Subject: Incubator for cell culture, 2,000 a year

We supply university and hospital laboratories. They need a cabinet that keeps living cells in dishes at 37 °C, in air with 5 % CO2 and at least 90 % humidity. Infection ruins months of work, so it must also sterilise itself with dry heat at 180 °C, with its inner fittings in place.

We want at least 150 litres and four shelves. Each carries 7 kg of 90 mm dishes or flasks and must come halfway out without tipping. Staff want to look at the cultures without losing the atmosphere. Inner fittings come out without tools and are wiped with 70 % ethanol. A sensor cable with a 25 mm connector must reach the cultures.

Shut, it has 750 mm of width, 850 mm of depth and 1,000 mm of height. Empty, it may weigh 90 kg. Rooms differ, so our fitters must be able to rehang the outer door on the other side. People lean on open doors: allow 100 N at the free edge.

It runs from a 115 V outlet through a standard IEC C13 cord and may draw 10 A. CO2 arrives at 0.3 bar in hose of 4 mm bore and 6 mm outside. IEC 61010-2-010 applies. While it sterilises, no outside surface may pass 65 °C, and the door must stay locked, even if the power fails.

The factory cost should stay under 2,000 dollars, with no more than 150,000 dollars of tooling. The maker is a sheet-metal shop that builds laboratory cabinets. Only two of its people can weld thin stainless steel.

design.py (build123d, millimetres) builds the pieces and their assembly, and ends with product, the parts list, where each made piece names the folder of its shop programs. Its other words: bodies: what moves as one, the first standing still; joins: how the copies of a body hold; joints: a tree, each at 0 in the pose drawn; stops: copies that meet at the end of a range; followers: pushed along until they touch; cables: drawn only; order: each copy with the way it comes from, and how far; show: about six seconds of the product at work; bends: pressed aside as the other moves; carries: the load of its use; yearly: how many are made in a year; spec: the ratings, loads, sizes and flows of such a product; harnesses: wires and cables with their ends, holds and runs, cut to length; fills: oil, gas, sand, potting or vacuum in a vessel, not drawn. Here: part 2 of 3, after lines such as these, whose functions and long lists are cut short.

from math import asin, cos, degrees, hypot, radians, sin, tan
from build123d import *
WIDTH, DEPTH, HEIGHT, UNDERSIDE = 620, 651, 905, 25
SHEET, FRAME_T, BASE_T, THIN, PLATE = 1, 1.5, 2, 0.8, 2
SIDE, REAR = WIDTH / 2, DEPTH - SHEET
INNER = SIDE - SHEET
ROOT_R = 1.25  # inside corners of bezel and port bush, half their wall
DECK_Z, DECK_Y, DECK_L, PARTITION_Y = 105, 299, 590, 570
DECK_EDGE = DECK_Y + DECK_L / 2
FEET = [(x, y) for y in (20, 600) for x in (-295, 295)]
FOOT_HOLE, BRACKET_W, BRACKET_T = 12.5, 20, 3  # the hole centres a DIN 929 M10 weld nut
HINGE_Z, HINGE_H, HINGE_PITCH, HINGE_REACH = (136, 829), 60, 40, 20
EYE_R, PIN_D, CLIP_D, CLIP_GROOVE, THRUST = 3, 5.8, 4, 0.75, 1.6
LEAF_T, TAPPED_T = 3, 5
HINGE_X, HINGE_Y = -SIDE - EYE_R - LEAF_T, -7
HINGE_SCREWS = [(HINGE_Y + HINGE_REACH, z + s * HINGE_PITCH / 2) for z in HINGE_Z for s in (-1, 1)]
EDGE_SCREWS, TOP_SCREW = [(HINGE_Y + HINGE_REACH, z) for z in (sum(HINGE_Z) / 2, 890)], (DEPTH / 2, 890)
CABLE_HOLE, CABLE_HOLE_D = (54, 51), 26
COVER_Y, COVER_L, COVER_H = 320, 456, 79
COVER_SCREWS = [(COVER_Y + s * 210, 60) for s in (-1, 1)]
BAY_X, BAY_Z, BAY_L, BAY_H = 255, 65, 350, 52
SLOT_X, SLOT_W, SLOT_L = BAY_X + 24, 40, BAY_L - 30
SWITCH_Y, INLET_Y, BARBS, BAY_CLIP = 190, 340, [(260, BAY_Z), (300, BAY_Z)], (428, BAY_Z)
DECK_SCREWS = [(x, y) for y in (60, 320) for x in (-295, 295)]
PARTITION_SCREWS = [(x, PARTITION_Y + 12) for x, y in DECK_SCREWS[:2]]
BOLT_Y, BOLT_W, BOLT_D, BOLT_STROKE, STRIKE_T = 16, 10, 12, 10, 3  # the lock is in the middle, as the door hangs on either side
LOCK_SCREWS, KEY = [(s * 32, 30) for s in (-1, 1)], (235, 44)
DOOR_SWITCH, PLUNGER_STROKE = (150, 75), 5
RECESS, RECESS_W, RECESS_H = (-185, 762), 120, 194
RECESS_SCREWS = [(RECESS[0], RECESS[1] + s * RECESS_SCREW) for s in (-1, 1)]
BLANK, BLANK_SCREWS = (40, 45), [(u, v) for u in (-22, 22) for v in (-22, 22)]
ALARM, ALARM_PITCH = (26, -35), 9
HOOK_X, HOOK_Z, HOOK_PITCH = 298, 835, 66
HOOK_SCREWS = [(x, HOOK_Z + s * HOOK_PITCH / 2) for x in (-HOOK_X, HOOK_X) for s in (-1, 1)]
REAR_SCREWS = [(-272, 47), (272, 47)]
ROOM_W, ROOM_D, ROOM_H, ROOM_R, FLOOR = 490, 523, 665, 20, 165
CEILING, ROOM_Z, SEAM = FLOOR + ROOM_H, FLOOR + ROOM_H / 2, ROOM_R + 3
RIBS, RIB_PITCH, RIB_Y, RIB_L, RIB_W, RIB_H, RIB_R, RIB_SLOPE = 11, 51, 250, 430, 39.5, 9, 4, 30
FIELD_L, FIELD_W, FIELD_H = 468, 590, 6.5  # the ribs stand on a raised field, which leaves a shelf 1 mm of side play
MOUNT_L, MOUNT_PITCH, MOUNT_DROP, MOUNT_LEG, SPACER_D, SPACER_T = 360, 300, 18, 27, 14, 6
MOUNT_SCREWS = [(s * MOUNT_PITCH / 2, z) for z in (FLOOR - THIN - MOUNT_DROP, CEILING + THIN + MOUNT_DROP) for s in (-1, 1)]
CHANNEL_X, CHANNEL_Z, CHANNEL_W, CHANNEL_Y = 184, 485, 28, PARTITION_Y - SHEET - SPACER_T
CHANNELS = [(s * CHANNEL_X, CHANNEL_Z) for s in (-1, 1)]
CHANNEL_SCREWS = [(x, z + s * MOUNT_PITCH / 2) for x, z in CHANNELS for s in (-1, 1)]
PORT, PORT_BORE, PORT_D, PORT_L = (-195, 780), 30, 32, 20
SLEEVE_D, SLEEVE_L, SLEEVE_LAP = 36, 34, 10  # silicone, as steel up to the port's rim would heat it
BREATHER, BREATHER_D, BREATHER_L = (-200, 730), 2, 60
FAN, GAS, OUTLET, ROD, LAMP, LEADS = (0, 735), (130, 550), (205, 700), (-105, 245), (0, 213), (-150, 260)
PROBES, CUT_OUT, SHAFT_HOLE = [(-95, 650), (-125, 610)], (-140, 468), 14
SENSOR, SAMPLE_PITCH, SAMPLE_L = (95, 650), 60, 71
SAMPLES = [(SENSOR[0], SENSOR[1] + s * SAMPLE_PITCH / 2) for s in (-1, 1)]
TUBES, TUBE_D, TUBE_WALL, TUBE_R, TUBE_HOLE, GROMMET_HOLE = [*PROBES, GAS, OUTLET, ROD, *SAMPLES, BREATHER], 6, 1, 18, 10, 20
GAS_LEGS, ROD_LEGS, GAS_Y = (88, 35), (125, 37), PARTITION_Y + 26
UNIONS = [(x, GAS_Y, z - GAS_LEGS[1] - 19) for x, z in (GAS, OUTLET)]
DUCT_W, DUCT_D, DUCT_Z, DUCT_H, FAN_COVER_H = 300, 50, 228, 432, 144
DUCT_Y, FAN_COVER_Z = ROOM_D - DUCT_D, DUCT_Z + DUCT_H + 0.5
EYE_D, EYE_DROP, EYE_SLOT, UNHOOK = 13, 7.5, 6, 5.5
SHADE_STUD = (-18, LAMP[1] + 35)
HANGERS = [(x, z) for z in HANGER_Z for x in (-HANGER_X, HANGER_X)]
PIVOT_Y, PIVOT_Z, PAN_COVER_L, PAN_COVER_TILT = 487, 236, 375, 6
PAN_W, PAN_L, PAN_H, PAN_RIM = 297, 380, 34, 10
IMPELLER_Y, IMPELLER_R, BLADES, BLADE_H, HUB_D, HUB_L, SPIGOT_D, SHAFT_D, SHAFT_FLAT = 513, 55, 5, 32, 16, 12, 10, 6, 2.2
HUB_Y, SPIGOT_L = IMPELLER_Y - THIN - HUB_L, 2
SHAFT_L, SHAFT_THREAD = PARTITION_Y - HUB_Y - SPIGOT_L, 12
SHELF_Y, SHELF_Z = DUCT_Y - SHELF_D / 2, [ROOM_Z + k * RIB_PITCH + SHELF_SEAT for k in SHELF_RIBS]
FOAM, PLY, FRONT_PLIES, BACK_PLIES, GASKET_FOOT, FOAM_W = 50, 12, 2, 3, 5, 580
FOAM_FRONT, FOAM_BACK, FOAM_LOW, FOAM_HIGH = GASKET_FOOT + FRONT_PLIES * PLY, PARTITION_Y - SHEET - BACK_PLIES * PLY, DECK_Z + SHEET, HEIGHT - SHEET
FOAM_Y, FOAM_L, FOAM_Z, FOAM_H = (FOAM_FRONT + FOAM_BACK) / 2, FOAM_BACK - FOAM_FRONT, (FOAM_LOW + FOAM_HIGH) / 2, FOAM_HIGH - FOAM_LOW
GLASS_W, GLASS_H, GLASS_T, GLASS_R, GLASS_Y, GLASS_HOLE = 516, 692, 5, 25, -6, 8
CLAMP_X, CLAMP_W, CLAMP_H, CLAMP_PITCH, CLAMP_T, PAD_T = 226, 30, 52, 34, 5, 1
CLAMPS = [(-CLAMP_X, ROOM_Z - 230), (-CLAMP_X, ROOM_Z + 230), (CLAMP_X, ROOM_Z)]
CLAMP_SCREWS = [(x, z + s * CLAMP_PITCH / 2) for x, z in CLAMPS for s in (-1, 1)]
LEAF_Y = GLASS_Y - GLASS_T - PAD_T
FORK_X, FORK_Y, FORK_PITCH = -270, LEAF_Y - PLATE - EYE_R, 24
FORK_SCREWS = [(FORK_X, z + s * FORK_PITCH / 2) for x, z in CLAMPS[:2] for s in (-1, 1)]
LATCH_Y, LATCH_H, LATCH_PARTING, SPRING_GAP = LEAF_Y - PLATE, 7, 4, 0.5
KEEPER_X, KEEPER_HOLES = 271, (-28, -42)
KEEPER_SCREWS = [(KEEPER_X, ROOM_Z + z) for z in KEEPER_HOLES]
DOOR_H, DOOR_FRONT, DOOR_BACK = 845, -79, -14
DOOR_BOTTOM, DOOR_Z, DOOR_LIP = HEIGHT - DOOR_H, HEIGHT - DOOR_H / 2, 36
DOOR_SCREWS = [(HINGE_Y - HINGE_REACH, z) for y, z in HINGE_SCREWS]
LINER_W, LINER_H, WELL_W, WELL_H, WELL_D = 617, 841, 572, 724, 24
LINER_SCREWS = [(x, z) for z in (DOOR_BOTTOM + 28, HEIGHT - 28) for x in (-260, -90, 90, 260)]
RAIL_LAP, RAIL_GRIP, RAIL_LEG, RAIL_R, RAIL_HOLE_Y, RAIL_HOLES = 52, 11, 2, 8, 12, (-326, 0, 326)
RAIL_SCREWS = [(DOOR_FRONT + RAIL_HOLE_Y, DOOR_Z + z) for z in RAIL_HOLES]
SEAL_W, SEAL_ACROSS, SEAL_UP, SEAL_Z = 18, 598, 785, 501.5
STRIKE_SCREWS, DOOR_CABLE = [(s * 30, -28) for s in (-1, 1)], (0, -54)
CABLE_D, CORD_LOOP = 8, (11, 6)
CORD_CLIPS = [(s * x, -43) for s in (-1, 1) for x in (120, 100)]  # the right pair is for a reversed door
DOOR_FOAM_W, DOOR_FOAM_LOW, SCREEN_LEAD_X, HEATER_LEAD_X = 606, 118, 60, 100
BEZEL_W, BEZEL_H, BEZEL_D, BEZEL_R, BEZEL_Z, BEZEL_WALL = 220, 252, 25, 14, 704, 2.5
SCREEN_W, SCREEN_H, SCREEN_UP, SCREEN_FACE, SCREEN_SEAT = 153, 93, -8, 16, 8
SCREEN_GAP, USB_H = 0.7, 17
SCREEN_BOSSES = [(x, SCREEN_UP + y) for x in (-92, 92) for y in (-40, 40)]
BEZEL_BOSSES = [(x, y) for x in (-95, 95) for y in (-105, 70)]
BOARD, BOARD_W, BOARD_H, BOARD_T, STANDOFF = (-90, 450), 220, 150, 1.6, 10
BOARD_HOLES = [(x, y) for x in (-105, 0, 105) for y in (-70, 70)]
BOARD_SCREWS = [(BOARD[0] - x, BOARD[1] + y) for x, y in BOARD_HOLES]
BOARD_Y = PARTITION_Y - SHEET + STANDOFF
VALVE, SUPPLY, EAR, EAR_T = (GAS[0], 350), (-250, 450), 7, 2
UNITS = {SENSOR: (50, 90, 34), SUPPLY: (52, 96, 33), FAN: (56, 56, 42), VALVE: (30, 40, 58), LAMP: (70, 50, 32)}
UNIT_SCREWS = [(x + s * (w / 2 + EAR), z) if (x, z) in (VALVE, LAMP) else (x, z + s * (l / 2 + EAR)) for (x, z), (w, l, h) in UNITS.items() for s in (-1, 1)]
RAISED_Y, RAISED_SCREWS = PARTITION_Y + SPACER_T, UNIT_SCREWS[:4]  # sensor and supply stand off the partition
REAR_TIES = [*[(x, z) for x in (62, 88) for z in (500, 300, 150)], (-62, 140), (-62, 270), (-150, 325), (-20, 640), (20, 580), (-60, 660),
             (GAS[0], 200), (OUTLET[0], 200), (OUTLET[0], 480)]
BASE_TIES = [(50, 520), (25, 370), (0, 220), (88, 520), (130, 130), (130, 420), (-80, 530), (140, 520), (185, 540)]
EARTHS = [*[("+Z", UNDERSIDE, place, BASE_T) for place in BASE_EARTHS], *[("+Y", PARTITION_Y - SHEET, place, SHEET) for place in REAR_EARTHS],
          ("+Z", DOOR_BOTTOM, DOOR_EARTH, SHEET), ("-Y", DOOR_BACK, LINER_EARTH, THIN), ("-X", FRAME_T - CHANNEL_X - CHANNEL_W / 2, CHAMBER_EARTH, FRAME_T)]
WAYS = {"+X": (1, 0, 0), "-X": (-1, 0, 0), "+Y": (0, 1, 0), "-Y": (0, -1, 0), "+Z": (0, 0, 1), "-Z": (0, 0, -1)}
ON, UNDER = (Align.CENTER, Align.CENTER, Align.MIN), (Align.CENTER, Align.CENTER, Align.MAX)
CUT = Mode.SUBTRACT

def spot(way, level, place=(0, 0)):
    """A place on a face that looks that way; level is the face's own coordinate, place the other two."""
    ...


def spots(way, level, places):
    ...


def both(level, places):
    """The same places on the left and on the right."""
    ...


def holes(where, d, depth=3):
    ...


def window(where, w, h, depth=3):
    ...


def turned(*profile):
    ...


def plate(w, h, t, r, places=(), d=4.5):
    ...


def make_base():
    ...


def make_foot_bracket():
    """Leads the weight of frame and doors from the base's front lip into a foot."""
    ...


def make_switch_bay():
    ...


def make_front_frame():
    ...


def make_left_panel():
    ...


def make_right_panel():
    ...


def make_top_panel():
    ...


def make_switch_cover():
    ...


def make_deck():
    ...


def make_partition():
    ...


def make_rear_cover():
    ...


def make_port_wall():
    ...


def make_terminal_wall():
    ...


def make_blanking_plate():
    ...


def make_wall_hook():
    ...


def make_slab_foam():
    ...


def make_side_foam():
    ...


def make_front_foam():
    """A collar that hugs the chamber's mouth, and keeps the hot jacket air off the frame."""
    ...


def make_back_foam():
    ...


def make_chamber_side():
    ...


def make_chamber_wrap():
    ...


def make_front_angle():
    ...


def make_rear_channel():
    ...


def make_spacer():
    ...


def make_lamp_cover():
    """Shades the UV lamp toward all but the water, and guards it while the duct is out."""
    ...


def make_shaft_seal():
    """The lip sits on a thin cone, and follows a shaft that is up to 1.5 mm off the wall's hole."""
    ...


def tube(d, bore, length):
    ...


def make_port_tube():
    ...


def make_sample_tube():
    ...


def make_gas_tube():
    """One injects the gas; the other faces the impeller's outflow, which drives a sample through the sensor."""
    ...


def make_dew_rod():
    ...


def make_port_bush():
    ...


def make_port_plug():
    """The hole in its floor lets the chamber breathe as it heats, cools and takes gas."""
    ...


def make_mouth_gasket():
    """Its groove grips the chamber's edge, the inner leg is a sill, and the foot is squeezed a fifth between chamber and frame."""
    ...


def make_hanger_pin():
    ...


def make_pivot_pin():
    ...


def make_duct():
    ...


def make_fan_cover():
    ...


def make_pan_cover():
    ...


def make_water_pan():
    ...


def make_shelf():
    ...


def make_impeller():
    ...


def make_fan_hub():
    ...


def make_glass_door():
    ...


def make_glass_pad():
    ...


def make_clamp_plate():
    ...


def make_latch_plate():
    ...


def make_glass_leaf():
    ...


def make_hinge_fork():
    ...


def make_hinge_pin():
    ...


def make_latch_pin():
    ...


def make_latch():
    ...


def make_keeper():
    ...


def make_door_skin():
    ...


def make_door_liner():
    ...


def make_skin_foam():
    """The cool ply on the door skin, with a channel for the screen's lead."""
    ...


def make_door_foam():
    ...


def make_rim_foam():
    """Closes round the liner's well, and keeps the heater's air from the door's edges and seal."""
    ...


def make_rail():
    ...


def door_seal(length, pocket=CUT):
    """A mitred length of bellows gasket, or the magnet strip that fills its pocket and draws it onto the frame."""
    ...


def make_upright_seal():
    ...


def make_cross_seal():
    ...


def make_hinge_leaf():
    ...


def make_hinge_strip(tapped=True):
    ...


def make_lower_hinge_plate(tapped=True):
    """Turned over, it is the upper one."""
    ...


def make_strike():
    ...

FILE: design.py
def bezel_form(wall):
    """The bezel's outer body, or with a wall the room inside it."""
    half, floor = BEZEL_H / 2, SCREEN_FACE + SCREEN_GAP + BEZEL_WALL - wall
    with BuildPart() as form:
        with BuildSketch():
            RectangleRounded(BEZEL_W - 2 * wall, BEZEL_H - 2 * wall, BEZEL_R - wall)
        extrude(amount=BEZEL_D + 2)
        draft(form.faces().filter_by(Axis.Z, reverse=True), Plane.XY, 2)
        with BuildSketch(Plane.YZ):
            with BuildLine():
                crown = ThreePointArc((-half, BEZEL_D - 2 - wall), (-38, BEZEL_D - wall), (50, BEZEL_D - 2 - wall))
                brow = TangentArc(crown @ 1, (half, 9 - wall), tangent=crown % 1)
                Polyline(brow @ 1, (half, 0), (-half, 0), crown @ 0)
            make_face()
        extrude(amount=BEZEL_W, both=True, mode=Mode.INTERSECT)
        fillet([e for e in form.edges() if e.bounding_box().min.Z > 1 and (abs(e.center().X) > 1 or abs(e.center().Y) > 100)], ROOT_R if wall else 1.5)
        with BuildSketch(Pos(0, SCREEN_UP, floor)):
            Rectangle(SCREEN_W, SCREEN_H)
            offset(amount=wall)
        with BuildSketch(Pos(0, SCREEN_UP - 18, floor + 8)):  # the sill slopes out under the screen
            Rectangle(SCREEN_W + 2, SCREEN_H + 56)
            offset(amount=wall)
        loft(ruled=True, mode=CUT)
        if wall:
            fillet(form.edges(Select.NEW), ROOT_R)
    return form.part


def make_bezel():
    with BuildPart() as bezel:
        add(bezel_form(0))
        with BuildPart(mode=CUT) as room:
            add(bezel_form(BEZEL_WALL))
            with Locations(*spots("+Z", 0, BEZEL_BOSSES), *spots("+Z", SCREEN_SEAT, SCREEN_BOSSES)):
                Cone(3, 3.4, BEZEL_D, align=ON, mode=CUT)
            fillet(room.edges(Select.NEW).filter_by_position(Axis.Z, SCREEN_SEAT + 1, BEZEL_D), ROOT_R / 2)
        for places, low, high in ((BEZEL_BOSSES, 0, 18), (SCREEN_BOSSES, SCREEN_SEAT, 21)):
            with Locations(*spots("+Z", low, places)):
                Cone(1.2, 1, high - low, align=ON, mode=CUT)
        window(spot("+Z", BEZEL_D, (0, SCREEN_UP)), SCREEN_W, SCREEN_H, 12)
        with BuildSketch(spot("-Y", -BEZEL_H / 2)):  # notch for the USB socket
            Trapezoid(17.6, USB_H, 89, align=(Align.CENTER, Align.MIN))
        extrude(amount=-4, mode=CUT)
    return bezel.part


def make_screen_gasket():
    with BuildPart() as gasket:
        Box(SCREEN_W + 9, SCREEN_H + 9, PAD_T, align=ON)
        Box(SCREEN_W + 1, SCREEN_H + 1, PAD_T, align=ON, mode=CUT)
    return gasket.part


def make_control_board():
    return plate(BOARD_W, BOARD_H, BOARD_T, 3, BOARD_HOLES, 3.2)


# Bought parts

def screw(d, length, button=False):
    across, high = (9.5, 2.75) if button else {2.9: (5.5, 2.4), 3: (5.6, 2.4), 4: (8, 3.1), 5: (9.5, 3.7)}[d]
    with BuildPart() as part:
        Cylinder(across / 2, high, align=ON)
        fillet(part.edges().sort_by(Axis.Z)[-1], high * (0.85 if button else 0.55))
        Cylinder(d / 2, length, align=UNDER)
        with BuildSketch(Plane.XY.offset(high)):
            if button:
                RegularPolygon(1.5, 6, major_radius=False)
            else:
                Rectangle(d, d / 5)
                Rectangle(d / 5, d)
        extrude(amount=-high / 2, mode=CUT)
    return part.part


def nut(d, flats, high):
    with BuildPart() as part:
        with BuildSketch():
            RegularPolygon(flats / 2, 6, major_radius=False)
            Circle(d / 2, mode=CUT)
        extrude(amount=high)
    return part.part


def rod(d, length):
    return turned((0, 0), (d / 2, 0), (d / 2, length), (0, length))


def blocks(*sizes):
    """A unit made of boxes: width, length, height, and the middle of the underside."""
    with BuildPart() as part:
        for w, l, h, at in sizes:
            with Locations(at):
                Box(w, l, h, align=ON)
    return part.part


def edge_trim(length):
    return blocks((length, 9, 6, (0, -2.5, -2))) - blocks((length, 7, 2, (0, -3.5, 0)))


def grommet(bore, hole, panel):
    r, groove, lip = bore / 2, hole / 2, hole / 2 + 2
    return turned((r, 2), (r, -panel - 2), (groove, -panel - 2), (groove + 1, -panel), (groove, -panel), (groove, 0), (lip, 0), (lip, 2))


def barb():
    """For tube of 4 mm bore."""
    return turned((1.25, 0), (2.1, 0), (2.1, 7), (2.5, 7), (1.8, 12), (1.25, 12))


def make_foot():
    with BuildPart() as foot:
        Cylinder(17.5, 13, align=ON)
        fillet(foot.edges().filter_by(GeomType.CIRCLE), 4)
        add(Pos(0, 0, 13) * nut(10, 19, 6.5))
        Cylinder(5, 52, align=ON)
    return foot.part


def make_hole_plug():
    r, grip = CABLE_HOLE_D / 2, SHEET + BASE_T
    return turned((0, 0), (r - 1.2, 0), (r - 1.2, -8), (r - 0.4, -8), (r + 0.4, -grip), (r, -grip), (r, 0), (16, 0), (15, 1.2), (0, 1.5))


def make_cable_bush():
    """Its two halves close on the cable's sheath as it snaps into the hole."""
    r, grip, bore = CABLE_HOLE_D / 2, SHEET + BASE_T, CABLE_D / 2 - 0.2
    return turned((bore, -8), (7, -8), (7, 0), (r - 1.2, 0), (r - 1.2, -8), (r - 0.4, -8), (r + 0.4, -grip), (r, -grip), (r, 0), (15, 0), (15, 2), (bore, 2))


def make_weld_nut():
    with BuildPart() as part:
        add(nut(10, 17, 8))
        Cylinder(FOOT_HOLE / 2 - 0.05, 1.15, align=UNDER)
        Hole(5)
    return part.part


def make_clip():
    with BuildPart() as clip:
        add(tube(9, CLIP_D, 0.7))
        window(Pos(4, 0, 1), 8, 3.3)
    return clip.part


def make_disc_spring():
    """At its free height, 0.3 more than it has between latch and clip."""
    return turned((3.1, -0.35), (6.25, -0.8), (6.25, -0.45), (3.1, 0))


def make_cord_clip():
    return Pos(3, 0) * plate(18, 10, EAR_T, 1, [(-3, 0)]) + spot("+Y", -5, CORD_LOOP) * tube(CABLE_D + 3.6, CABLE_D - 0.4, 10)


def make_mains_inlet():
    return blocks((31, 35, 2, (0, 0, 0)), (27, 31, 20, (0, 0, -20)), (28, 8, 3, (0, 0, -3 - SHEET)), *[(0.8, 4.8, 8, (x, 0, -28)) for x in (-9, 0, 9)]) \
        - blocks((24, 16, 18, (0, 5, -15))) + blocks(*[(2, 4, 13, (x, y, -15)) for x, y in ((-7, 3), (0, 7), (7, 3))])


def make_power_switch():
    with BuildPart() as switch:
        add(blocks((15, 21, 2, (0, 0, 0)), (12.7, 19, 12, (0, 0, -12)), (6, 20, 3, (0, 0, -3 - SHEET)), *[(4.8, 0.8, 8, (0, y, -20)) for y in (-5, 5)]))
        with BuildSketch(Plane.YZ):
            Polygon((-8, 2), (8, 2), (8, 2.5), (0, 3), (-8, 5.5), align=None)
        extrude(amount=5, both=True)
    return switch.part


def make_gas_inlet():
    with BuildPart() as inlet:
        add(nut(2.5, 14, 5))
        add(Pos(0, 0, -10) * tube(10, 2.5, 10))
        add([Pos(0, 0, 5) * barb(), spot("-Z", -10) * barb()])
    return inlet.part


def make_lock():
    with BuildPart() as lock:
        add(blocks((50, 60, 28, (0, 36, 0)), (76, 16, EAR_T, (0, 30, 0))))
        window(spot("+Z", 28, (0, BOLT_Y)), BOLT_W + 0.1, BOLT_D + 0.1, 24)
        holes(spots("-Z", 0, LOCK_SCREWS), 4.5)
    return lock.part


def make_lock_bolt():
    """The closing strike rides over its bevel."""
    half = BOLT_D / 2
    with BuildPart() as bolt:
        with BuildSketch(Plane.YZ):
            Polygon((-half, 0), (half, 0), (half, 24), (-half, 15), align=None)
        extrude(amount=BOLT_W / 2, both=True)
    return bolt.part


def make_key_cylinder():
    with BuildPart() as cylinder:
        add(turned((0, -22), (8, -22), (8, 0), (10.5, 0), (9.5, 2), (0, 2)))
        window(Pos(0, 0, 2), 8, 2)
    return cylinder.part


def make_door_switch():
    grip = FRAME_T + BASE_T
    return turned((0, -28), (7.5, -28), (7.5, -8), (8.4, -grip), (7.95, -grip), (7.95, 0), (10, 0), (10, 2), (3.05, 2), (3.05, -25), (0, -25))


def make_switch_plunger():
    with BuildPart() as plunger:
        Cylinder(3, 37, align=ON)
        fillet(plunger.edges().sort_by(Axis.Z)[0], 2)
    return plunger.part


def ears(between):
    return plate(between + 4 * EAR, 16, EAR_T, 3, [(s * (between / 2 + EAR), 0) for s in (-1, 1)])


def unit(place, sockets=(), d=TUBE_D, depth=10):
    """A cased unit with two screw ears, and sockets in the face that it stands on."""
    w, l, h = UNITS[place]
    with BuildPart() as part:
        add(plate(w, l, h, 4))
        add(ears(w) if place == LAMP else Rot(0, 0, 90) * ears(l))
        if sockets:
            holes(spots("-Z", 0, sockets), d, depth)
    return part.part


def make_fan_motor():
    with BuildPart() as motor:
        add(unit(FAN, [(0, 0)], SHAFT_D + 0.03, 30))
        holes([Pos(0, 0, 25.1)], 21, 15.2)
    return motor.part


def make_power_supply():
    half = UNITS[SUPPLY][1] / 2
    with BuildPart() as supply:
        add(unit(SUPPLY))
        holes([spot(way, y, (s * 3.75 - 12, 20)) for way, y in (("-Y", -half), ("+Y", half)) for s in (-1, 1)], 4, 8)
    return supply.part


def make_co2_sensor():
    return unit(SENSOR, [(0, z - SENSOR[1]) for x, z in SAMPLES])


def make_motor_shaft():
    """The hub sits on a flat, and a thumb nut holds it against the flat's shoulder."""
    with BuildPart() as shaft:
        add([Pos(0, 0, -30) * rod(SHAFT_D - 0.03, SHAFT_L + 30), Pos(0, 0, -25) * rod(20, 15), rod(4, SHAFT_L + SHAFT_THREAD)])
        window(Pos(SHAFT_FLAT + 0.97, 0, SHAFT_L), 2, SHAFT_D, HUB_L)
    return shaft.part


def make_valve():
    (w, l, h), line = UNITS[VALVE], GAS_Y - PARTITION_Y
    with BuildPart() as valve:
        Box(w, l, 36, align=ON)
        Cylinder(13, h, align=ON)
        add(ears(w))
        add(spot("+Y", l / 2, (0, line)) * barb())
        holes([spot("-Y", -l / 2, (0, line))], 10, 10)
    return valve.part


def make_gas_filter():
    with BuildPart() as part:
        add(turned((1.25, -8), (5, -8), (5, 0), (8, 0), (8, 6), (22, 9), (22, 15), (5, 18), (1.25, 18)))
        add(Pos(0, 0, 18) * barb())
    return part.part


def make_alarm_terminals():
    with BuildPart() as block:
        add(blocks((14, 5 * ALARM_PITCH + 1, 5, (0, 0, 0)), *[(14, 1, 13, (0, (k - 2.5) * ALARM_PITCH, 0)) for k in range(6)],
                   *[(2.8, 0.8, 8, (0, k * ALARM_PITCH, -8)) for k in (-1, 0, 1)]))
        add([Pos(0, k * ALARM_PITCH, 5) * screw(3, 3) for k in (-1, 0, 1)])
        holes(spots("+Z", 5, [(0, k * ALARM_PITCH) for k in (-2, 2)]), 3.4, 5)
    return block.part


def make_touchscreen():
    with BuildPart() as screen:
        add(Pos(0, 0, 5) * plate(165, 104, SCREEN_FACE - 5, 2))
        add(Pos(0, 0, SCREEN_SEAT - 1.5) * plate(194, 92, 1.5, 3, [(x, y - SCREEN_UP) for x, y in SCREEN_BOSSES], 3.4))
        for mouth in (spot("-Z", 5, (0, -SCREEN_UP)), spot("-Y", -52, (0, 9))):  # JST XH sockets
            window(mouth, 12.6, 6, 6)
    return screen.part


def heater(w, l, lead=0):
    """Resistance wire on foil. The pad at its edge holds the thermostat and the thermal fuse, and the leads leave there."""
    return blocks((w, l, 1.5, (0, 0, 0)), (30, 20, 6, (w / 2 - 15, lead, 0)))


def make_side_heater():
    """Resistance wire under a foil strip in the hollow of each rib, joined at the back."""
    floor, back, rows = -FIELD_H - RIB_H, RIB_L / 2 - 17, [(k - RIBS // 2) * RIB_PITCH for k in range(RIBS)]
    return blocks((4, 2 * rows[-1] + 4, 2, (back, 0, -6)), (16, 20, 12, (back, 0, -6)),
                  *[(4, 4, 12, (back, y, floor)) for y in rows], *[(2 * back + 4, 24, 1.5, (0, y, floor)) for y in rows])


def make_tie_mount():
    return blocks((19, 19, 1.5, (0, 0, 0)), (9, 9, 4.5, (0, 0, 0))) - blocks((9, 4, 1.6, (0, 0, 1.5)), (4, 9, 1.6, (0, 0, 1.5)))


if __name__ == "__main__":
    m3x6, m3x10, m4x6, m4x12, m5x10, button, tapping = screw(3, 6), screw(3, 10), screw(4, 6), screw(4, 12), screw(5, 10), screw(5, 10, True), screw(2.9, 9.5)
    foot, side, shelf, leaf, pad = make_foot(), make_chamber_side(), make_shelf(), make_hinge_leaf(), make_glass_pad()
    pin, clip, rail, tie_mount, thrust = make_hinge_pin(), make_clip(), make_rail(), make_tie_mount(), tube(12, 6.4, THRUST)
    small_grommet, cable_grommet = grommet(TUBE_D - 0.4, TUBE_HOLE, SHEET), grommet(15.6, GROMMET_HOLE, SHEET)
    flip, quarter = Rot(0, 180, 0), Rot(0, 0, 90)
    base_floor, outside = UNDERSIDE + BASE_T, ROOM_W / 2 + THIN
    recess = Pos(RECESS[0], PARTITION_Y, RECESS[1])
    blank, alarm = (recess * spot("-X", RECESS_W / 2, place) for place in (BLANK, ALARM))
    hinges = [Pos(HINGE_X, HINGE_Y, z) for z in HINGE_Z] + [Pos(FORK_X, FORK_Y, z) for x, z in CLAMPS[:2]]
    uprights = [spot("+Y", DOOR_BACK, (0, SEAL_Z)) * Rot(0, 0, a) * Pos(SEAL_ACROSS / 2, 0) for a in (0, 180)]
    crosses = [spot("+Y", DOOR_BACK, (0, SEAL_Z)) * Rot(0, 0, a) * Pos(SEAL_UP / 2, 0) for a in (90, 270)]
    spacers = spots("+Y", FRAME_T, MOUNT_SCREWS) + spots("+Y", CHANNEL_Y, CHANNEL_SCREWS) + spots("+Y", PARTITION_Y, RAISED_SCREWS)
    clamps = [*spots("-Z", DOOR_BOTTOM, CORD_CLIPS[:2]), spot("+X", BAY_X, BAY_CLIP)]
    door_plies = [spot("-Y", DOOR_FRONT + SHEET + k * PLY) for k in range(1, 6)]
    bezel, latch = spot("-Y", DOOR_FRONT, (0, BEZEL_Z)), spot("-Y", LATCH_Y, CLAMPS[2])
    assembly = Compound(children=[
        Pos() * make_base(),  # Base-1
        *[at * make_foot_bracket() for at in spots("+Z", base_floor, FEET[:2])],  # Foot bracket
        *[at * make_weld_nut() for at in spots("+Z", base_floor + BRACKET_T, FEET[:2]) + spots("+Z", base_floor, FEET[2:])],  # Weld nut
        *[at * foot for at in spots("+Z", 0, FEET)],  # Foot
        *[at * nut(10, 16, 5) for at in spots("-Z", UNDERSIDE, FEET)],  # Foot lock nut
        Pos(BAY_X, COVER_Y, BAY_Z) * make_switch_bay(),  # Switch bay-1
        Pos() * make_front_frame(),  # Front frame-1
        *[spot("+X", x, (HINGE_SCREWS[0][0], z)) * make_hinge_strip() for x in (FRAME_T - INNER, INNER - FRAME_T - TAPPED_T) for z in HINGE_Z],  # Hinge strip
        Pos(0, DECK_Y, DECK_Z) * make_deck(),  # Deck-1
        *[at * m4x6 for at in spots("+Z", DECK_Z + SHEET, DECK_SCREWS)],  # Deck screw
        Pos(0, PARTITION_Y) * make_partition(),  # Partition-1
        *[at * m4x6 for at in spots("+Z", DECK_Z + 2 * SHEET, PARTITION_SCREWS)],  # Partition screw
        Pos(0, DECK_EDGE, DECK_Z) * edge_trim(460),  # Edge trim-1
        Pos(SLOT_X, COVER_Y + SLOT_L / 2, UNDERSIDE) * Rot(0, 0, 180) * edge_trim(SLOT_W - 1),  # Slot trim-1
        Pos(-SIDE, 0) * make_left_panel(),  # Left panel-1
        Pos(SIDE, 0) * make_right_panel(),  # Right panel-1
        Pos(0, 0, HEIGHT) * make_top_panel(),  # Top panel-1
        *[at * button for at in both(SIDE, EDGE_SCREWS + [TOP_SCREW]) + spots("+X", SIDE, HINGE_SCREWS)],  # Panel screw
        spot("+X", SIDE, (COVER_Y, UNDERSIDE + COVER_H / 2)) * make_switch_cover(),  # Switch cover-1
        *[at * m4x6 for at in spots("-X", -SIDE, COVER_SCREWS) + spots("+X", SIDE + SHEET, COVER_SCREWS)],  # Cover screw
        spot("+X", SIDE, CABLE_HOLE) * make_hole_plug(),  # Hole plug-1
        spot("-X", -SIDE, CABLE_HOLE) * make_cable_bush(),  # Side grommet-1
        spot("-Y", DEPTH) * make_rear_cover(),  # Rear cover-1
        *[spot("+Y", DEPTH, (x, HOOK_Z)) * make_wall_hook() for x in (-HOOK_X, HOOK_X)],  # Wall hook
        *[at * tube(10, 5.3, 1) for at in spots("+Y", DEPTH + FRAME_T, HOOK_SCREWS) + spots("+Y", DEPTH, REAR_SCREWS)],  # Rear washer
        *[at * m5x10 for at in spots("+Y", DEPTH + FRAME_T + 1, HOOK_SCREWS) + spots("+Y", DEPTH + 1, REAR_SCREWS)],  # Rear screw
        recess * make_terminal_wall(),  # Terminal wall-1
        recess * flip * make_port_wall(),  # Port wall-1
        *[at * m4x6 for at in spots("+Y", DEPTH, RECESS_SCREWS)],  # Recess screw
        blank * make_blanking_plate(),  # Blanking plate-1
        *[blank * at * m3x6 for at in spots("+Z", SHEET, BLANK_SCREWS)],  # Blanking screw
        alarm * make_alarm_terminals(),  # Alarm terminals-1
        *[alarm * Pos(0, k * ALARM_PITCH, 5) * m3x10 for k in (-2, 2)],  # Terminal screw

        Pos() * make_chamber_wrap(),  # Chamber wrap-1
        *[Pos(0, 0, ROOM_Z) * turn * spot("+X", -ROOM_W / 2) * side for turn in (Rot(), flip)],  # Chamber side
        *[Pos(0, FRAME_T + SPACER_T, ROOM_Z) * turn * Pos(0, 0, -ROOM_H / 2 - THIN) * make_front_angle() for turn in (Rot(), flip)],  # Front angle
        *[Pos(x, CHANNEL_Y, z) * turn * make_rear_channel() for (x, z), turn in zip(CHANNELS, (Rot(), flip))],  # Rear channel
        *[at * make_spacer() for at in spacers],  # Spacer
        *[at * tube(9, 4.3, 1) for at in spots("-Y", 0, MOUNT_SCREWS) + spots("+Y", PARTITION_Y, CHANNEL_SCREWS)],  # Conical washer
        *[at * m4x12 for at in spots("-Y", -1, MOUNT_SCREWS) + spots("+Y", PARTITION_Y + 1, CHANNEL_SCREWS)],  # Chamber screw
        spot("+Y", ROOM_D, PORT) * make_port_tube(),  # Port tube-1
        spot("+Y", ROOM_D + PORT_L - SLEEVE_LAP, PORT) * tube(SLEEVE_D, PORT_D, SLEEVE_L),  # Port sleeve-1
        spot("-Y", PARTITION_Y + 4, BREATHER) * tube(TUBE_D, TUBE_D - 2 * TUBE_WALL, BREATHER_L),  # Breather tube-1
        spot("+Y", PARTITION_Y, PORT) * make_port_bush(),  # Port bush-1
        spot("-Y", ROOM_D, PORT) * make_port_plug(),  # Port plug-1
        spot("-Y", 0, (0, ROOM_Z)) * make_mouth_gasket(),  # Mouth gasket-1
        *[at * make_hanger_pin() for at in spots("-Y", ROOM_D, HANGERS)],  # Hanger pin
        Pos(0, DUCT_Y, DUCT_Z) * make_duct(),  # Duct-1
        *[at * make_pivot_pin() for at in both(DUCT_W / 2, [(PIVOT_Y, PIVOT_Z)])],  # Pivot pin
        Pos(0, DUCT_Y, FAN_COVER_Z) * make_fan_cover(),  # Fan cover-1
        Pos(0, PIVOT_Y, PIVOT_Z) * Rot(PAN_COVER_TILT, 0, 0) * make_pan_cover(),  # Pan cover-1
        spot("-Z", FLOOR + PAN_H - THIN, (0, ROOM_D - PAN_L / 2)) * make_water_pan(),  # Water pan-1
        *[Pos(0, SHELF_Y, z) * shelf for z in SHELF_Z],  # Shelf
        Pos(0, 110, SHELF_Z[2] + SHEET) * turned((0, 0), (43.5, 0), (43.5, 14), (42.6, 14), (42.6, 0.9), (0, 0.9)),  # Dish-1
        *[at * make_slab_foam() for at in (spot("+Z", DECK_Z + SHEET, (0, FOAM_Y)), spot("-Z", HEIGHT - SHEET, (0, FOAM_Y)))],  # Slab foam
        *[spot(way, x, (FOAM_Y, FOAM_Z)) * make_side_foam() for way, x in (("+X", -INNER), ("-X", INNER))],  # Side foam
        *[spot("-Y", FOAM_FRONT - k * PLY) * make_front_foam() for k in range(FRONT_PLIES)],  # Front foam
        *[spot("-Y", PARTITION_Y - SHEET - k * PLY) * make_back_foam() for k in range(BACK_PLIES)],  # Back foam
        *[Pos(0, 250, ROOM_Z) * turn * Pos(0, 0, ROOM_H / 2 + THIN) * quarter * heater(400, 400) for turn in (flip, Rot())],  # End heater
        *[Pos(0, RIB_Y, ROOM_Z) * turn * spot("+X", outside) * make_side_heater() for turn in (flip, Rot())],  # Side heater
        spot("+Y", ROOM_D + THIN, (0, 430)) * Rot(0, 0, -90) * heater(180, 320),  # Back heater-1
        spot("+Z", CEILING + THIN, CUT_OUT) * plate(14, 26, 6, 2),  # Overheat cut-out-1

        spot("+Y", PARTITION_Y, FAN) * make_fan_motor(),  # Fan motor-1
        spot("-Y", PARTITION_Y, FAN) * Rot(0, 0, 180) * make_motor_shaft(),  # Motor shaft-1
        spot("-Y", ROOM_D, FAN) * make_shaft_seal(),  # Shaft seal-1
        spot("-Y", IMPELLER_Y, FAN) * make_impeller(),  # Impeller-1

        spot("+Y", HUB_Y, FAN) * make_fan_hub(),  # Fan hub-1
        spot("-Y", HUB_Y, FAN) * turned((2, 0), (4, 0), (4, 5.2), (8, 5.2), (8, 9.2), (2, 9.2)),  # Fan nut-1
        *[at * small_grommet for at in spots("-Y", ROOM_D, TUBES) + spots("+Y", PARTITION_Y, TUBES)],  # Tube grommet
        *[at * cable_grommet for at in (spot("-Y", ROOM_D, LAMP), spot("+Y", PARTITION_Y, LEADS), bezel)],  # Grommet
        spot("-Y", RAISED_Y + 10, SAMPLES[0]) * make_sample_tube(),  # Sample tube-1
        spot("+Y", RAISED_Y, SENSOR) * make_co2_sensor(),  # CO2 sensor-1
        *[at * rod(TUBE_D, 85) for at in spots("-Y", PARTITION_Y + 12, PROBES)],  # Thermistor probe
        *[at * make_gas_tube() for at in [*spots("+Y", GAS_Y, [GAS, OUTLET]), spot("-Y", RAISED_Y + 10 - GAS_LEGS[0], SAMPLES[1]) * Rot(0, 0, 180)]],  # Gas tube
        *[Pos(at) * tube(12.5, TUBE_D, 35) for at in UNIONS],  # Tube union
        spot("-Y", ROOM_D - 28, ROD) * make_dew_rod(),  # Dew rod-1
        spot("+Y", PARTITION_Y, VALVE) * make_valve(),  # Gas valve-1
        spot("-Z", VALVE[1] - UNITS[VALVE][1] / 2, (VALVE[0], GAS_Y)) * make_gas_filter(),  # Gas filter-1
        spot("+X", BAY_X, BARBS[0]) * make_gas_inlet(),  # Gas inlet-1
        spot("+X", BAY_X, BARBS[1]) * make_gas_inlet(),  # Sample outlet-1
        spot("+X", BAY_X + 6, BARBS[1]) * turned((2, 0), (4, 0), (4, 14), (0, 14), (0, 12), (2, 12)),  # Outlet cap-1
        *[at * nut(10, 16, 5) for at in spots("-X", BAY_X - SHEET, BARBS)],  # Inlet nut
        spot("+Y", PARTITION_Y, LAMP) * unit(LAMP, [(0, 0)], 16),  # Lamp holder-1
        spot("-Y", PARTITION_Y + 10, LAMP) * rod(16, 135),  # UV lamp-1
        Pos(LAMP[0], ROOM_D, LAMP[1]) * make_lamp_cover(),  # Lamp cover-1
        spot("-Y", ROOM_D, SHADE_STUD) * turned((0, 0), (2.75, 0), (2.75, 0.7), (2, 0.7), (2, 12), (0, 12)),  # Shade stud-1
        spot("-Y", ROOM_D - THIN, SHADE_STUD) * turned((2, 0), (4, 0), (4, 5.2), (8, 5.2), (8, 9.2), (2, 9.2)),  # Shade nut-1
        spot("+Y", RAISED_Y, SUPPLY) * make_power_supply(),  # Power supply-1
        *[at * m4x12 for at in spots("+Y", RAISED_Y + EAR_T, RAISED_SCREWS)],  # Spacer screw
        *[at * m4x6 for at in spots("+Y", PARTITION_Y + EAR_T, UNIT_SCREWS[4:])],  # Unit screw
        *[at * tube(4.2, 3, STANDOFF) for at in spots("+Y", PARTITION_Y - SHEET, BOARD_SCREWS)],  # Standoff
        spot("+Y", BOARD_Y, BOARD) * make_control_board(),  # Control board-1
        *[at * m3x6 for at in spots("+Y", BOARD_Y + BOARD_T, BOARD_SCREWS)],  # Board screw
        spot("+X", BAY_X, (INLET_Y, BAY_Z)) * Rot(0, 0, -90) * make_mains_inlet(),  # Mains inlet-1
        spot("+X", BAY_X, (SWITCH_Y, BAY_Z)) * make_power_switch(),  # Power switch-1
        Pos(0, 0, base_floor) * make_lock(),  # Lock-1
        Pos(0, BOLT_Y, base_floor + 4) * make_lock_bolt(),  # Lock bolt-1
        spot("-Y", 0, KEY) * make_key_cylinder(),  # Key cylinder-1
        spot("+Y", FRAME_T + BASE_T, KEY) * nut(16, 19, 3),  # Cylinder nut-1
        *[at * m4x6 for at in spots("+Z", base_floor + EAR_T, LOCK_SCREWS)],  # Lock screw
        spot("-Y", 0, DOOR_SWITCH) * make_door_switch(),  # Door switch-1
        spot("+Y", DOOR_BACK, DOOR_SWITCH) * make_switch_plunger(),  # Switch plunger-1
        *[spot(*face) * rod(4, 12) for *face, t in EARTHS],  # Earth stud
        *[spot(*face) * Pos(0, 0, t + 1.6) * tube(8, 4.3, 0.5) for *face, t in EARTHS],  # Toothed washer
        *[spot(*face) * Pos(0, 0, t + 2.1) * nut(4, 7, 3.2) for *face, t in EARTHS],  # Earth nut
        *[at * tie_mount for at in spots("+Y", PARTITION_Y, REAR_TIES)],  # Rear tie mount
        *[at * tie_mount for at in spots("+Z", base_floor, BASE_TIES)],  # Base tie mount

        spot("-Y", GLASS_Y, (0, ROOM_Z)) * make_glass_door(),  # Glass door-1
        *[at * tube(GLASS_HOLE, 4, GLASS_T) for at in spots("-Y", GLASS_Y, CLAMP_SCREWS)],  # Glass bush
        *[at * pad for at in spots("+Y", GLASS_Y, CLAMPS) + spots("+Y", LEAF_Y, CLAMPS)],  # Glass pad
        *[at * make_clamp_plate() for at in spots("+Y", GLASS_Y + PAD_T, CLAMPS)],  # Clamp plate
        *[at * spot("-Y", 0) * make_glass_leaf() for at in hinges[2:]],  # Glass leaf
        *[at * screw(4, 14) for at in spots("-Y", LATCH_Y, CLAMP_SCREWS)],  # Clamp screw
        *[spot("-Y", 0, (FORK_X, z)) * make_hinge_fork() for x, z in CLAMPS[:2]],  # Hinge fork
        spot("-Y", LEAF_Y, CLAMPS[2]) * make_latch_plate(),  # Latch plate-1
        latch * make_latch_pin(),  # Latch pin-1
        latch * make_latch(),  # Latch-1
        latch * Pos(0, 0, LATCH_H + SPRING_GAP) * make_disc_spring(),  # Disc spring-1
        latch * Pos(0, 0, LATCH_H + SPRING_GAP) * quarter * clip,  # Latch clip-1
        spot("-Y", 0, (KEEPER_X, ROOM_Z)) * make_keeper(),  # Keeper-1
        *[at * m4x6 for at in spots("-Y", -PLATE, FORK_SCREWS + KEEPER_SCREWS)],  # Frame screw

        Pos() * make_door_skin(),  # Door skin-1
        *[spot("+X", x, (DOOR_SCREWS[0][0], HINGE_Z[0])) * make_lower_hinge_plate() for x in (-INNER, INNER - TAPPED_T)],  # Lower hinge plate
        *[spot("+X", x, (DOOR_SCREWS[0][0], HINGE_Z[1])) * Rot(180, 0, 0) * make_lower_hinge_plate() for x in (TAPPED_T - INNER, INNER)],  # Upper hinge plate
        spot("-Y", DOOR_BACK - THIN, (0, DOOR_Z)) * make_door_liner(),  # Door liner-1
        *[at * m4x6 for at in spots("+Y", DOOR_BACK, LINER_SCREWS)],  # Liner screw
        door_plies[0] * make_skin_foam(),  # Skin foam-1
        *[at * make_door_foam() for at in door_plies[1:3]],  # Door foam
        *[at * make_rim_foam() for at in door_plies[3:]],  # Rim foam
        spot("-Y", DOOR_BACK - THIN - WELL_D, (0, ROOM_Z)) * Rot(0, 0, -90) * heater(600, 440, HEATER_LEAD_X),  # Door heater-1
        *[at * make_upright_seal() for at in uprights],  # Upright seal
        *[at * make_cross_seal() for at in crosses],  # Cross seal
        *[at * door_seal(SEAL_UP, Mode.INTERSECT) for at in uprights],  # Upright magnet
        *[at * door_seal(SEAL_ACROSS, Mode.INTERSECT) for at in crosses],  # Cross magnet
        *[Pos(0, DOOR_FRONT, DOOR_Z) * turn * Pos(SIDE, 0) * rail for turn in (flip, Rot())],  # Rail
        *[at * m4x6 for at in both(SIDE + RAIL_LEG, RAIL_SCREWS)],  # Rail screw
        bezel * make_bezel(),  # Bezel-1
        bezel * Pos(0, SCREEN_UP) * make_touchscreen(),  # Touchscreen-1
        bezel * Pos(0, SCREEN_UP, SCREEN_FACE) * make_screen_gasket(),  # Screen gasket-1
        bezel * Pos(0, 11 - BEZEL_H / 2) * (blocks((17, 22, USB_H, (0, 0, 0))) - blocks((12.5, 10, 5.1, (0, -6, USB_H - 7)))),  # USB socket-1
        *[bezel * at * tapping for at in spots("-Z", SCREEN_SEAT - 1.5, SCREEN_BOSSES)],  # Screen screw
        *[bezel * at * tapping for at in spots("-Z", -SHEET, BEZEL_BOSSES)],  # Bezel screw
        Pos(0, 0, DOOR_BOTTOM - STRIKE_T) * make_strike(),  # Strike-1
        *[at * m4x6 for at in spots("-Z", DOOR_BOTTOM - STRIKE_T, STRIKE_SCREWS)],  # Strike screw
        spot("-Z", DOOR_BOTTOM, DOOR_CABLE) * grommet(18, CABLE_HOLE_D, SHEET),  # Door grommet-1
        *[at * Rot(0, 0, -90) * make_cord_clip() for at in clamps],  # Cord clamp
        *[at * Pos(0, 0, EAR_T) * m4x6 for at in clamps],  # Cord screw
        *[at * spot("-X", 0) * Rot(0, 0, a) * leaf for a in (0, 180) for at in hinges[:2]],  # Hinge leaf
        *[at * button for at in spots("-X", -SIDE - LEAF_T, DOOR_SCREWS) + spots("+X", SIDE, DOOR_SCREWS)],  # Door screw
        *[at * screw(5, 12, True) for at in spots("-X", -SIDE - LEAF_T, HINGE_SCREWS)],  # Hinge screw
        *[at * Pos(0, 0, z) * thrust for at, z in zip(hinges, [-THRUST / 2] * 2 + [PLATE - HINGE_H / 2] * 2)],  # Thrust washer
        *[at * spot("-Z", HINGE_H / 2) * pin for at in hinges],  # Hinge pin
        *[at * spot("-Z", -HINGE_H / 2 - 0.3) * clip for at in hinges],  # Hinge clip
    ])


def copies(name, last, first=1):
    return [f"{name}-{k}" for k in range(first, last + 1)]


def put(names, way=None, travel=900, first=None):
    """One step of the assembly; first is a short move before the way out."""
    step = {"put": [names] if isinstance(names, str) else names}
    if first:
        return {**step, "path": [first, [travel * v for v in WAYS[way]]]}
    return {**step, "from": WAYS[way], "travel": travel} if way else step


def group(name, way, *steps, **more):
    """Pieces that are put together aside, and then put in."""
    return [{"group": name, "steps": list(steps)}, put("@" + name, way, **more)]


def members(steps):
    return [name for step in steps for name in step.get("put") or members(step["steps"]) if name[0] != "@"]


def made(material, finish, *names, **more):
    return {name: {"folder": name.lower().replace(" ", "_"), "material": material, "finish": finish, **more} for name in names}


def bought(what, *names, **more):
    return {name: {"bought": what, **more} for name in names}


def thread(male, d, pitch, start, end):
    return {"male": male, "d": d, "pitch": pitch, "from": start, "to": end}


def joined(how, host, *names):
    return [[name, host, how] for name in names]


def joint(name, kind, at, way, span, on="cabinet", **more):
    return {"name": name, "type": kind, "on": on, "moves": name, "at": at, "axis": WAYS[way], **({"range": span} if span else {}), **more}


def act(name, moves, grip, at, by, curve):
    return {"act": name, "joint": moves, "from": 0, "to": curve[-1][0], "grip": grip, "at": at, "hold": "Base-1", "by": by, "curve": curve, "source": "worked"}


DOOR_PLIES = ["Skin foam-1", *copies("Door foam", 2), *copies("Rim foam", 2)]
WALL_GROMMETS, REAR_GROMMETS = copies("Tube grommet", len(TUBES)), copies("Tube grommet", 2 * len(TUBES), len(TUBES) + 1)
HINGE_PLATES = copies("Lower hinge plate", 2) + copies("Upper hinge plate", 2)
GLASS_STEPS = group(
    "glass door", "-Y", put("Glass door-1"), put(copies("Glass bush", 6), "-Y"), put(copies("Glass pad", 3), "+Y"), put(copies("Glass pad", 6, 4), "-Y"),
    put(copies("Clamp plate", 3), "+Y"), put(copies("Glass leaf", 2), "-Y"), *group("latch plate", "-Y", put("Latch plate-1"), put("Latch pin-1", "-Y")),
    put(copies("Clamp screw", 6), "-Y"), put("Latch-1", "-Y"), put("Disc spring-1", "-Y"), put("Latch clip-1", "-Z"))
DOOR_STEPS = group(
    "door", "-Y", put("Door skin-1"), put(HINGE_PLATES[::2], "+Y", first=[4, 0, 0]), put(HINGE_PLATES[1::2], "+Y", first=[-4, 0, 0]),
    put("Earth stud-5", "-Z"), put("Toothed washer-5", "+Y", first=[0, 0, 50]), put("Earth nut-5", "+Y", first=[0, 0, 50]),
    put(["Door grommet-1", "Strike-1", *copies("Cord clamp", 2)], "-Z"), put(copies("Strike screw", 2) + copies("Cord screw", 2), "-Z"), put("Grommet-3", "-Y"),
    *group("screen", "-Y", put("Bezel-1"), put("Screen gasket-1", "+Y"), put(["Touchscreen-1", "USB socket-1"], "+Y"), put(copies("Screen screw", 4), "+Y")),
    put(copies("Bezel screw", 4), "+Y"), *[put(ply, "+Y", first=[0, 0, -28]) for ply in DOOR_PLIES],
    *group("liner", "+Y", put("Door liner-1"), put("Earth stud-6", "+Y"), put(["Door heater-1", "Toothed washer-6"], "-Y"), put("Earth nut-6", "-Y")),
    put(copies("Liner screw", 8), "+Y"),
    *[step for kind, way in (("Upright", "+Z"), ("Cross", "+X")) for k in (1, 2)
      for step in group(f"{kind} {k}", "+Y", put(f"{kind} seal-{k}"), put(f"{kind} magnet-{k}", way))],
    put(copies("Rail", 2), "-Y"), put(copies("Hinge leaf", 2), "-X"),
    put(copies("Rail screw", 3) + copies("Door screw", 4), "-X"), put(copies("Rail screw", 6, 4) + copies("Door screw", 8, 5), "+X"))
ORDER = [
    put("Base-1"), put(copies("Foot bracket", 2), "+Y", first=[0, 0, 40]), put(copies("Weld nut", 4), "+Y", first=[0, 0, 40]),
    put("Switch bay-1", "+Z", first=[-60, 0, 0]), put("Front frame-1", "-Y"), put(copies("Hinge strip", 4), "+Y"), put(copies("Earth stud", 2), "-Z"),
    put("Slot trim-1", "-Z", first=[0, -15, 0]),
    *[step for k in range(1, 5) for step in group(f"foot {k}", "-Z", put(f"Foot-{k}"), put(f"Foot lock nut-{k}", "+Z"))],
    put(["Mains inlet-1", "Power switch-1", "Gas inlet-1", "Sample outlet-1"], "+X"), put(copies("Inlet nut", 2), "+Z", first=[-40, 0, 0]), put("Outlet cap-1", "+X"),
    put(["Lock-1", "Lock bolt-1"], "+Z", first=[0, 40, 0]), put(["Door switch-1", "Switch plunger-1", "Key cylinder-1"], "-Y"), put("Cylinder nut-1", "+Z", first=[0, 40, 0]),
    put([*copies("Toothed washer", 2), *copies("Lock screw", 2), *copies("Base tie mount", len(BASE_TIES))], "+Z"), put(copies("Earth nut", 2), "+Z"),
    put("Deck-1", "+Y"), put(copies("Deck screw", 4), "+Z"), put("Front foam-2", "+Y"), put("Front foam-1", "+Y"), put("Slab foam-1", "+Z"),
    *group("chamber", "+Y", put("Chamber wrap-1"), put("Front angle-1", "-Z"), put("Front angle-2", "+Z"), put(["Port tube-1", *copies("Rear channel", 2)], "+Y"),
           put([*copies("Hanger pin", 4), "Shade stud-1"], "-Y"), put("Chamber side-1", "-X"), put("Chamber side-2", "+X"), put("Earth stud-7", "+Y", first=[60, 0, 0]),
           put("End heater-1", "-Z"), put(["End heater-2", "Overheat cut-out-1"], "+Z"), put(["Side heater-1", "Toothed washer-7"], "-X"), put("Earth nut-7", "-X"),
           put("Side heater-2", "+X"), put(["Back heater-1", "Port sleeve-1", *copies("Spacer", 8, 5)], "+Y"), put(["Shaft seal-1", "Grommet-1", *WALL_GROMMETS, *copies("Spacer", 4)], "-Y")),
    put(copies("Conical washer", 4), "-Y"), put(copies("Chamber screw", 4), "-Y"),
    *group("partition", "+Y", put("Partition-1"), put("Terminal wall-1", "+Y"), put("Port wall-1", "+Y"), put(copies("Earth stud", 4, 3) + copies("Standoff", 6), "-Y"),
           put(["Blanking plate-1", "Alarm terminals-1"], "+Y", first=[-20, 0, 0]), put(copies("Blanking screw", 4) + copies("Terminal screw", 2), "+Y", first=[-30, 0, 0]),
           put(["Grommet-2", *REAR_GROMMETS, *copies("Rear tie mount", len(REAR_TIES)), *copies("Spacer", 12, 9)], "+Y"), *[put(ply, "-Y") for ply in copies("Back foam", BACK_PLIES)]),
    put(copies("Partition screw", 2), "+Z"), put(copies("Conical washer", 8, 5), "+Y"),
    put(["Edge trim-1", "Port bush-1", "Breather tube-1", "Sample tube-1", *copies("Thermistor probe", 2), *copies("Gas tube", 2), *copies("Chamber screw", 8, 5)], "+Y"),
    put(copies("Tube union", 2), "+Y", first=[0, 0, -25]), put(["Fan motor-1", "Motor shaft-1"], "+Y"), *group("valve", "+Y", put("Gas valve-1"), put("Gas filter-1", "-Z")),
    put(["CO2 sensor-1", "Lamp holder-1", "Power supply-1", "Control board-1", *copies("Toothed washer", 4, 3)], "+Y"),
    put([*copies("Earth nut", 4, 3), *copies("Spacer screw", 4), *copies("Unit screw", 6), *copies("Board screw", 6)], "+Y"),
    *group("top", "+Z", put("Top panel-1"), put("Slab foam-2", "-Z")),
    *group("left", "-X", put("Left panel-1"), put("Side foam-1", "+X")), *group("right", "+X", put("Right panel-1"), put("Side foam-2", "-X")),
    put(copies("Hinge leaf", 4, 3), "-X"), put(copies("Hinge screw", 4) + copies("Panel screw", 3) + copies("Cover screw", 2), "-X"),
    put(["Hole plug-1", *copies("Panel screw", 10, 4)], "+X"),
    *group("impeller", "-Y", put("Impeller-1"), put("Fan hub-1", "-Y")), put("Fan nut-1", "-Y"),
    put(["Gas tube-3", "Dew rod-1", "UV lamp-1", "Port plug-1"], "-Y"), put("Lamp cover-1", "-Y"), put("Shade nut-1", "-Y"), put("Water pan-1", "-Y"),
    *group("duct", "-Y", put("Duct-1"), put("Pivot pin-1", "-X"), put("Pivot pin-2", "+X"), first=[0, 0, UNHOOK]),
    put("Pan cover-1", "-Y", first=[0, -10 * tan(radians(45 + PAN_COVER_TILT)), 10]),
    put("Fan cover-1", "-Y", first=[0, 0, UNHOOK]), put(copies("Shelf", 4), "-Y"), put("Dish-1", "-Y"),
    put(["Mouth gasket-1", *copies("Hinge fork", 2)], "-Y"), put(copies("Frame screw", 4), "-Y"), put(copies("Thrust washer", 4), "-Y"),
    *GLASS_STEPS, put(copies("Hinge pin", 4, 3), "-Y", first=[0, 0, 70]), put(copies("Hinge clip", 4, 3), "-Y", first=[-15, 0, 0]),
    put("Keeper-1", "-Y"), put(copies("Frame screw", 6, 5), "-Y"),
    *DOOR_STEPS, put(copies("Hinge pin", 2), "-X", first=[0, 0, 70]), put(copies("Hinge clip", 2), "-X"), put("Side grommet-1", "-X"),
    put("Rear cover-1", "+Y"), put(copies("Wall hook", 2), "+Y"), put(copies("Rear washer", 6), "+Y"), put(copies("Rear screw", 6) + copies("Recess screw", 2), "+Y"),
    put("Cord clamp-3", "+X"), put("Cord screw-3", "+X"), put("Switch cover-1", "+X"), put(copies("Cover screw", 4, 3), "+X")]


# Leads are tied into the open base before the deck goes on, and into the rear compartment once the board is in
LAID, WIRED, HUNG = {"after": "Earth nut-1"}, {"after": "Board screw-1"}, {"after": "Hinge clip-1"}
# The mains plugs are alike, and so are the two thermistors'; each other plug fits only its own header
KEYED = {f"J{k}": "numbered sleeve and coding key" for k in range(1, 10)} | {ref: "numbered sleeve" for ref in ("J17", "J21")}


def socket(ref, **more):
    return {"board": "Control board-1", "ref": ref, **({"keyed": KEYED[ref]} if ref in KEYED else {}), **WIRED, **more}


def end(copy, by, at, way, **more):
    return {"on": copy, "by": by, "at": at, "out": WAYS[way], **more}


def ring(stud, way):
    *face, t = EARTHS[stud - 1]
    return end(f"Earth stud-{stud}", "ring M4", tuple((spot(*face) * Pos(0, 0, t)).position), way, row=WAYS[face[0]])


def tie(where, k, way, high=7.5):
    face = {"Rear": spots("+Y", PARTITION_Y + high, REAR_TIES), "Base": spots("+Z", UNDERSIDE + BASE_T + high, BASE_TIES)}
    return {"tie": f"{where} tie mount-{k}", "at": tuple(face[where][k - 1].position), "along": WAYS[way], **(WIRED if where == "Rear" else {})}


def taped(x, z, way):
    return {"by": "tape", "on": "Chamber wrap-1", "at": [x, ROOM_D + 4, z], "along": WAYS[way]}


def laced(*via):
    return {"via": via, "cover": "ties"}


def sleeved(*via):
    return {"via": via, "cover": "sleeve"}


def leads(ref, to, nets, size, amps, first=(1, 1)):
    colours = {"N": "blue", "GND": "black", "+24V": "red", "+5V": "orange", "L": "brown", "STERILISE": "violet"}
    return [[net, f"{ref}.{first[0] + k}", f"{to}.{first[1] + k}", f"{size} {colours.get(net, 'white')}", amps] for k, net in enumerate(nets.split())]


def pigtail(name, ref, far, nets, amps, *run, size="AWG24", **holds):
    return {"name": name, **WIRED, "ends": {ref: socket(ref), "unit": far}, "holds": holds, "runs": [[ref, *run, "unit"]], "wires": leads(ref, "unit", nets, size, amps)}


def hose(name, when, a, b, *run, **holds):
    return {"name": name, **when, "ends": {"a": a, "b": b | WIRED}, "holds": holds, "runs": [["a", *run, "b"]], "cables": [{"kind": "PU hose 6x4", "d": 6, "from": "a", "to": "b"}]}


EARTH = "AWG16 green-yellow"
DOOR_POWER, DOOR_DATA, DOOR_PE = ("H_DOOR N STERILISE", "AWG18 silicone", 1.9), ("+24V GND TX RX", "AWG24 silicone 600 V", 0.2), "AWG18 silicone green-yellow"
DOOR_CORES = [("H_DOOR", "brown", 1.9), ("N", "blue", 1.9), ("STERILISE", "violet", 1.9), ("PE", "green-yellow", 0),
              *[(net, colour + " 0.25 mm2", 0.2) for net, colour in zip(DOOR_DATA[0].split(), ("red", "black", "white", "grey"))]]
DOOR_PLUGS = {name: {"by": by, "at": [-210, CABLE_HOLE[0] + aside, 40], **HUNG} for name, by, aside in (("power", "Mini-Fit 2x2", -9), ("data", "JST SM 4", 9))}
HEATER_LEADS = {"J4": ("floor", "H_FLOOR N STERILISE"), "J5": ("top", "H_TOP N STERILISE"), "J6": ("back", "H_TOP N STERILISE"), "J7": ("left", "H_SIDE N"), "J8": ("right", "H_SIDE N")}
HARNESSES = [
    {"name": "Mains cord", "after": "Rear screw-1",  # 3 m long with a moulded angled plug; drawn as far as the back of the cabinet
     "ends": {"plug": end("Mains inlet-1", "C13", [BAY_X + 2, INLET_Y + 5, BAY_Z], "+X", row=WAYS["+Z"], exit=WAYS["+Y"]),
              "wall": {"by": "open", "at": [220, DEPTH + 10, 4.5], "out": WAYS["-Y"]}},
     "holds": {"a": {"by": "Cord clamp-3", "at": [BAY_X + CORD_LOOP[1], BAY_CLIP[0], BAY_Z - CORD_LOOP[0]], "along": WAYS["+Y"], "after": "Cord clamp-3"}},
     "runs": [["plug", 82, "a", 280, [269, 464, 26], [262, 510, 5], "wall"]], "cables": [{"kind": "mains cord 3x1.3", "d": 8, "from": "plug", "to": "wall", "amps": 8}]},
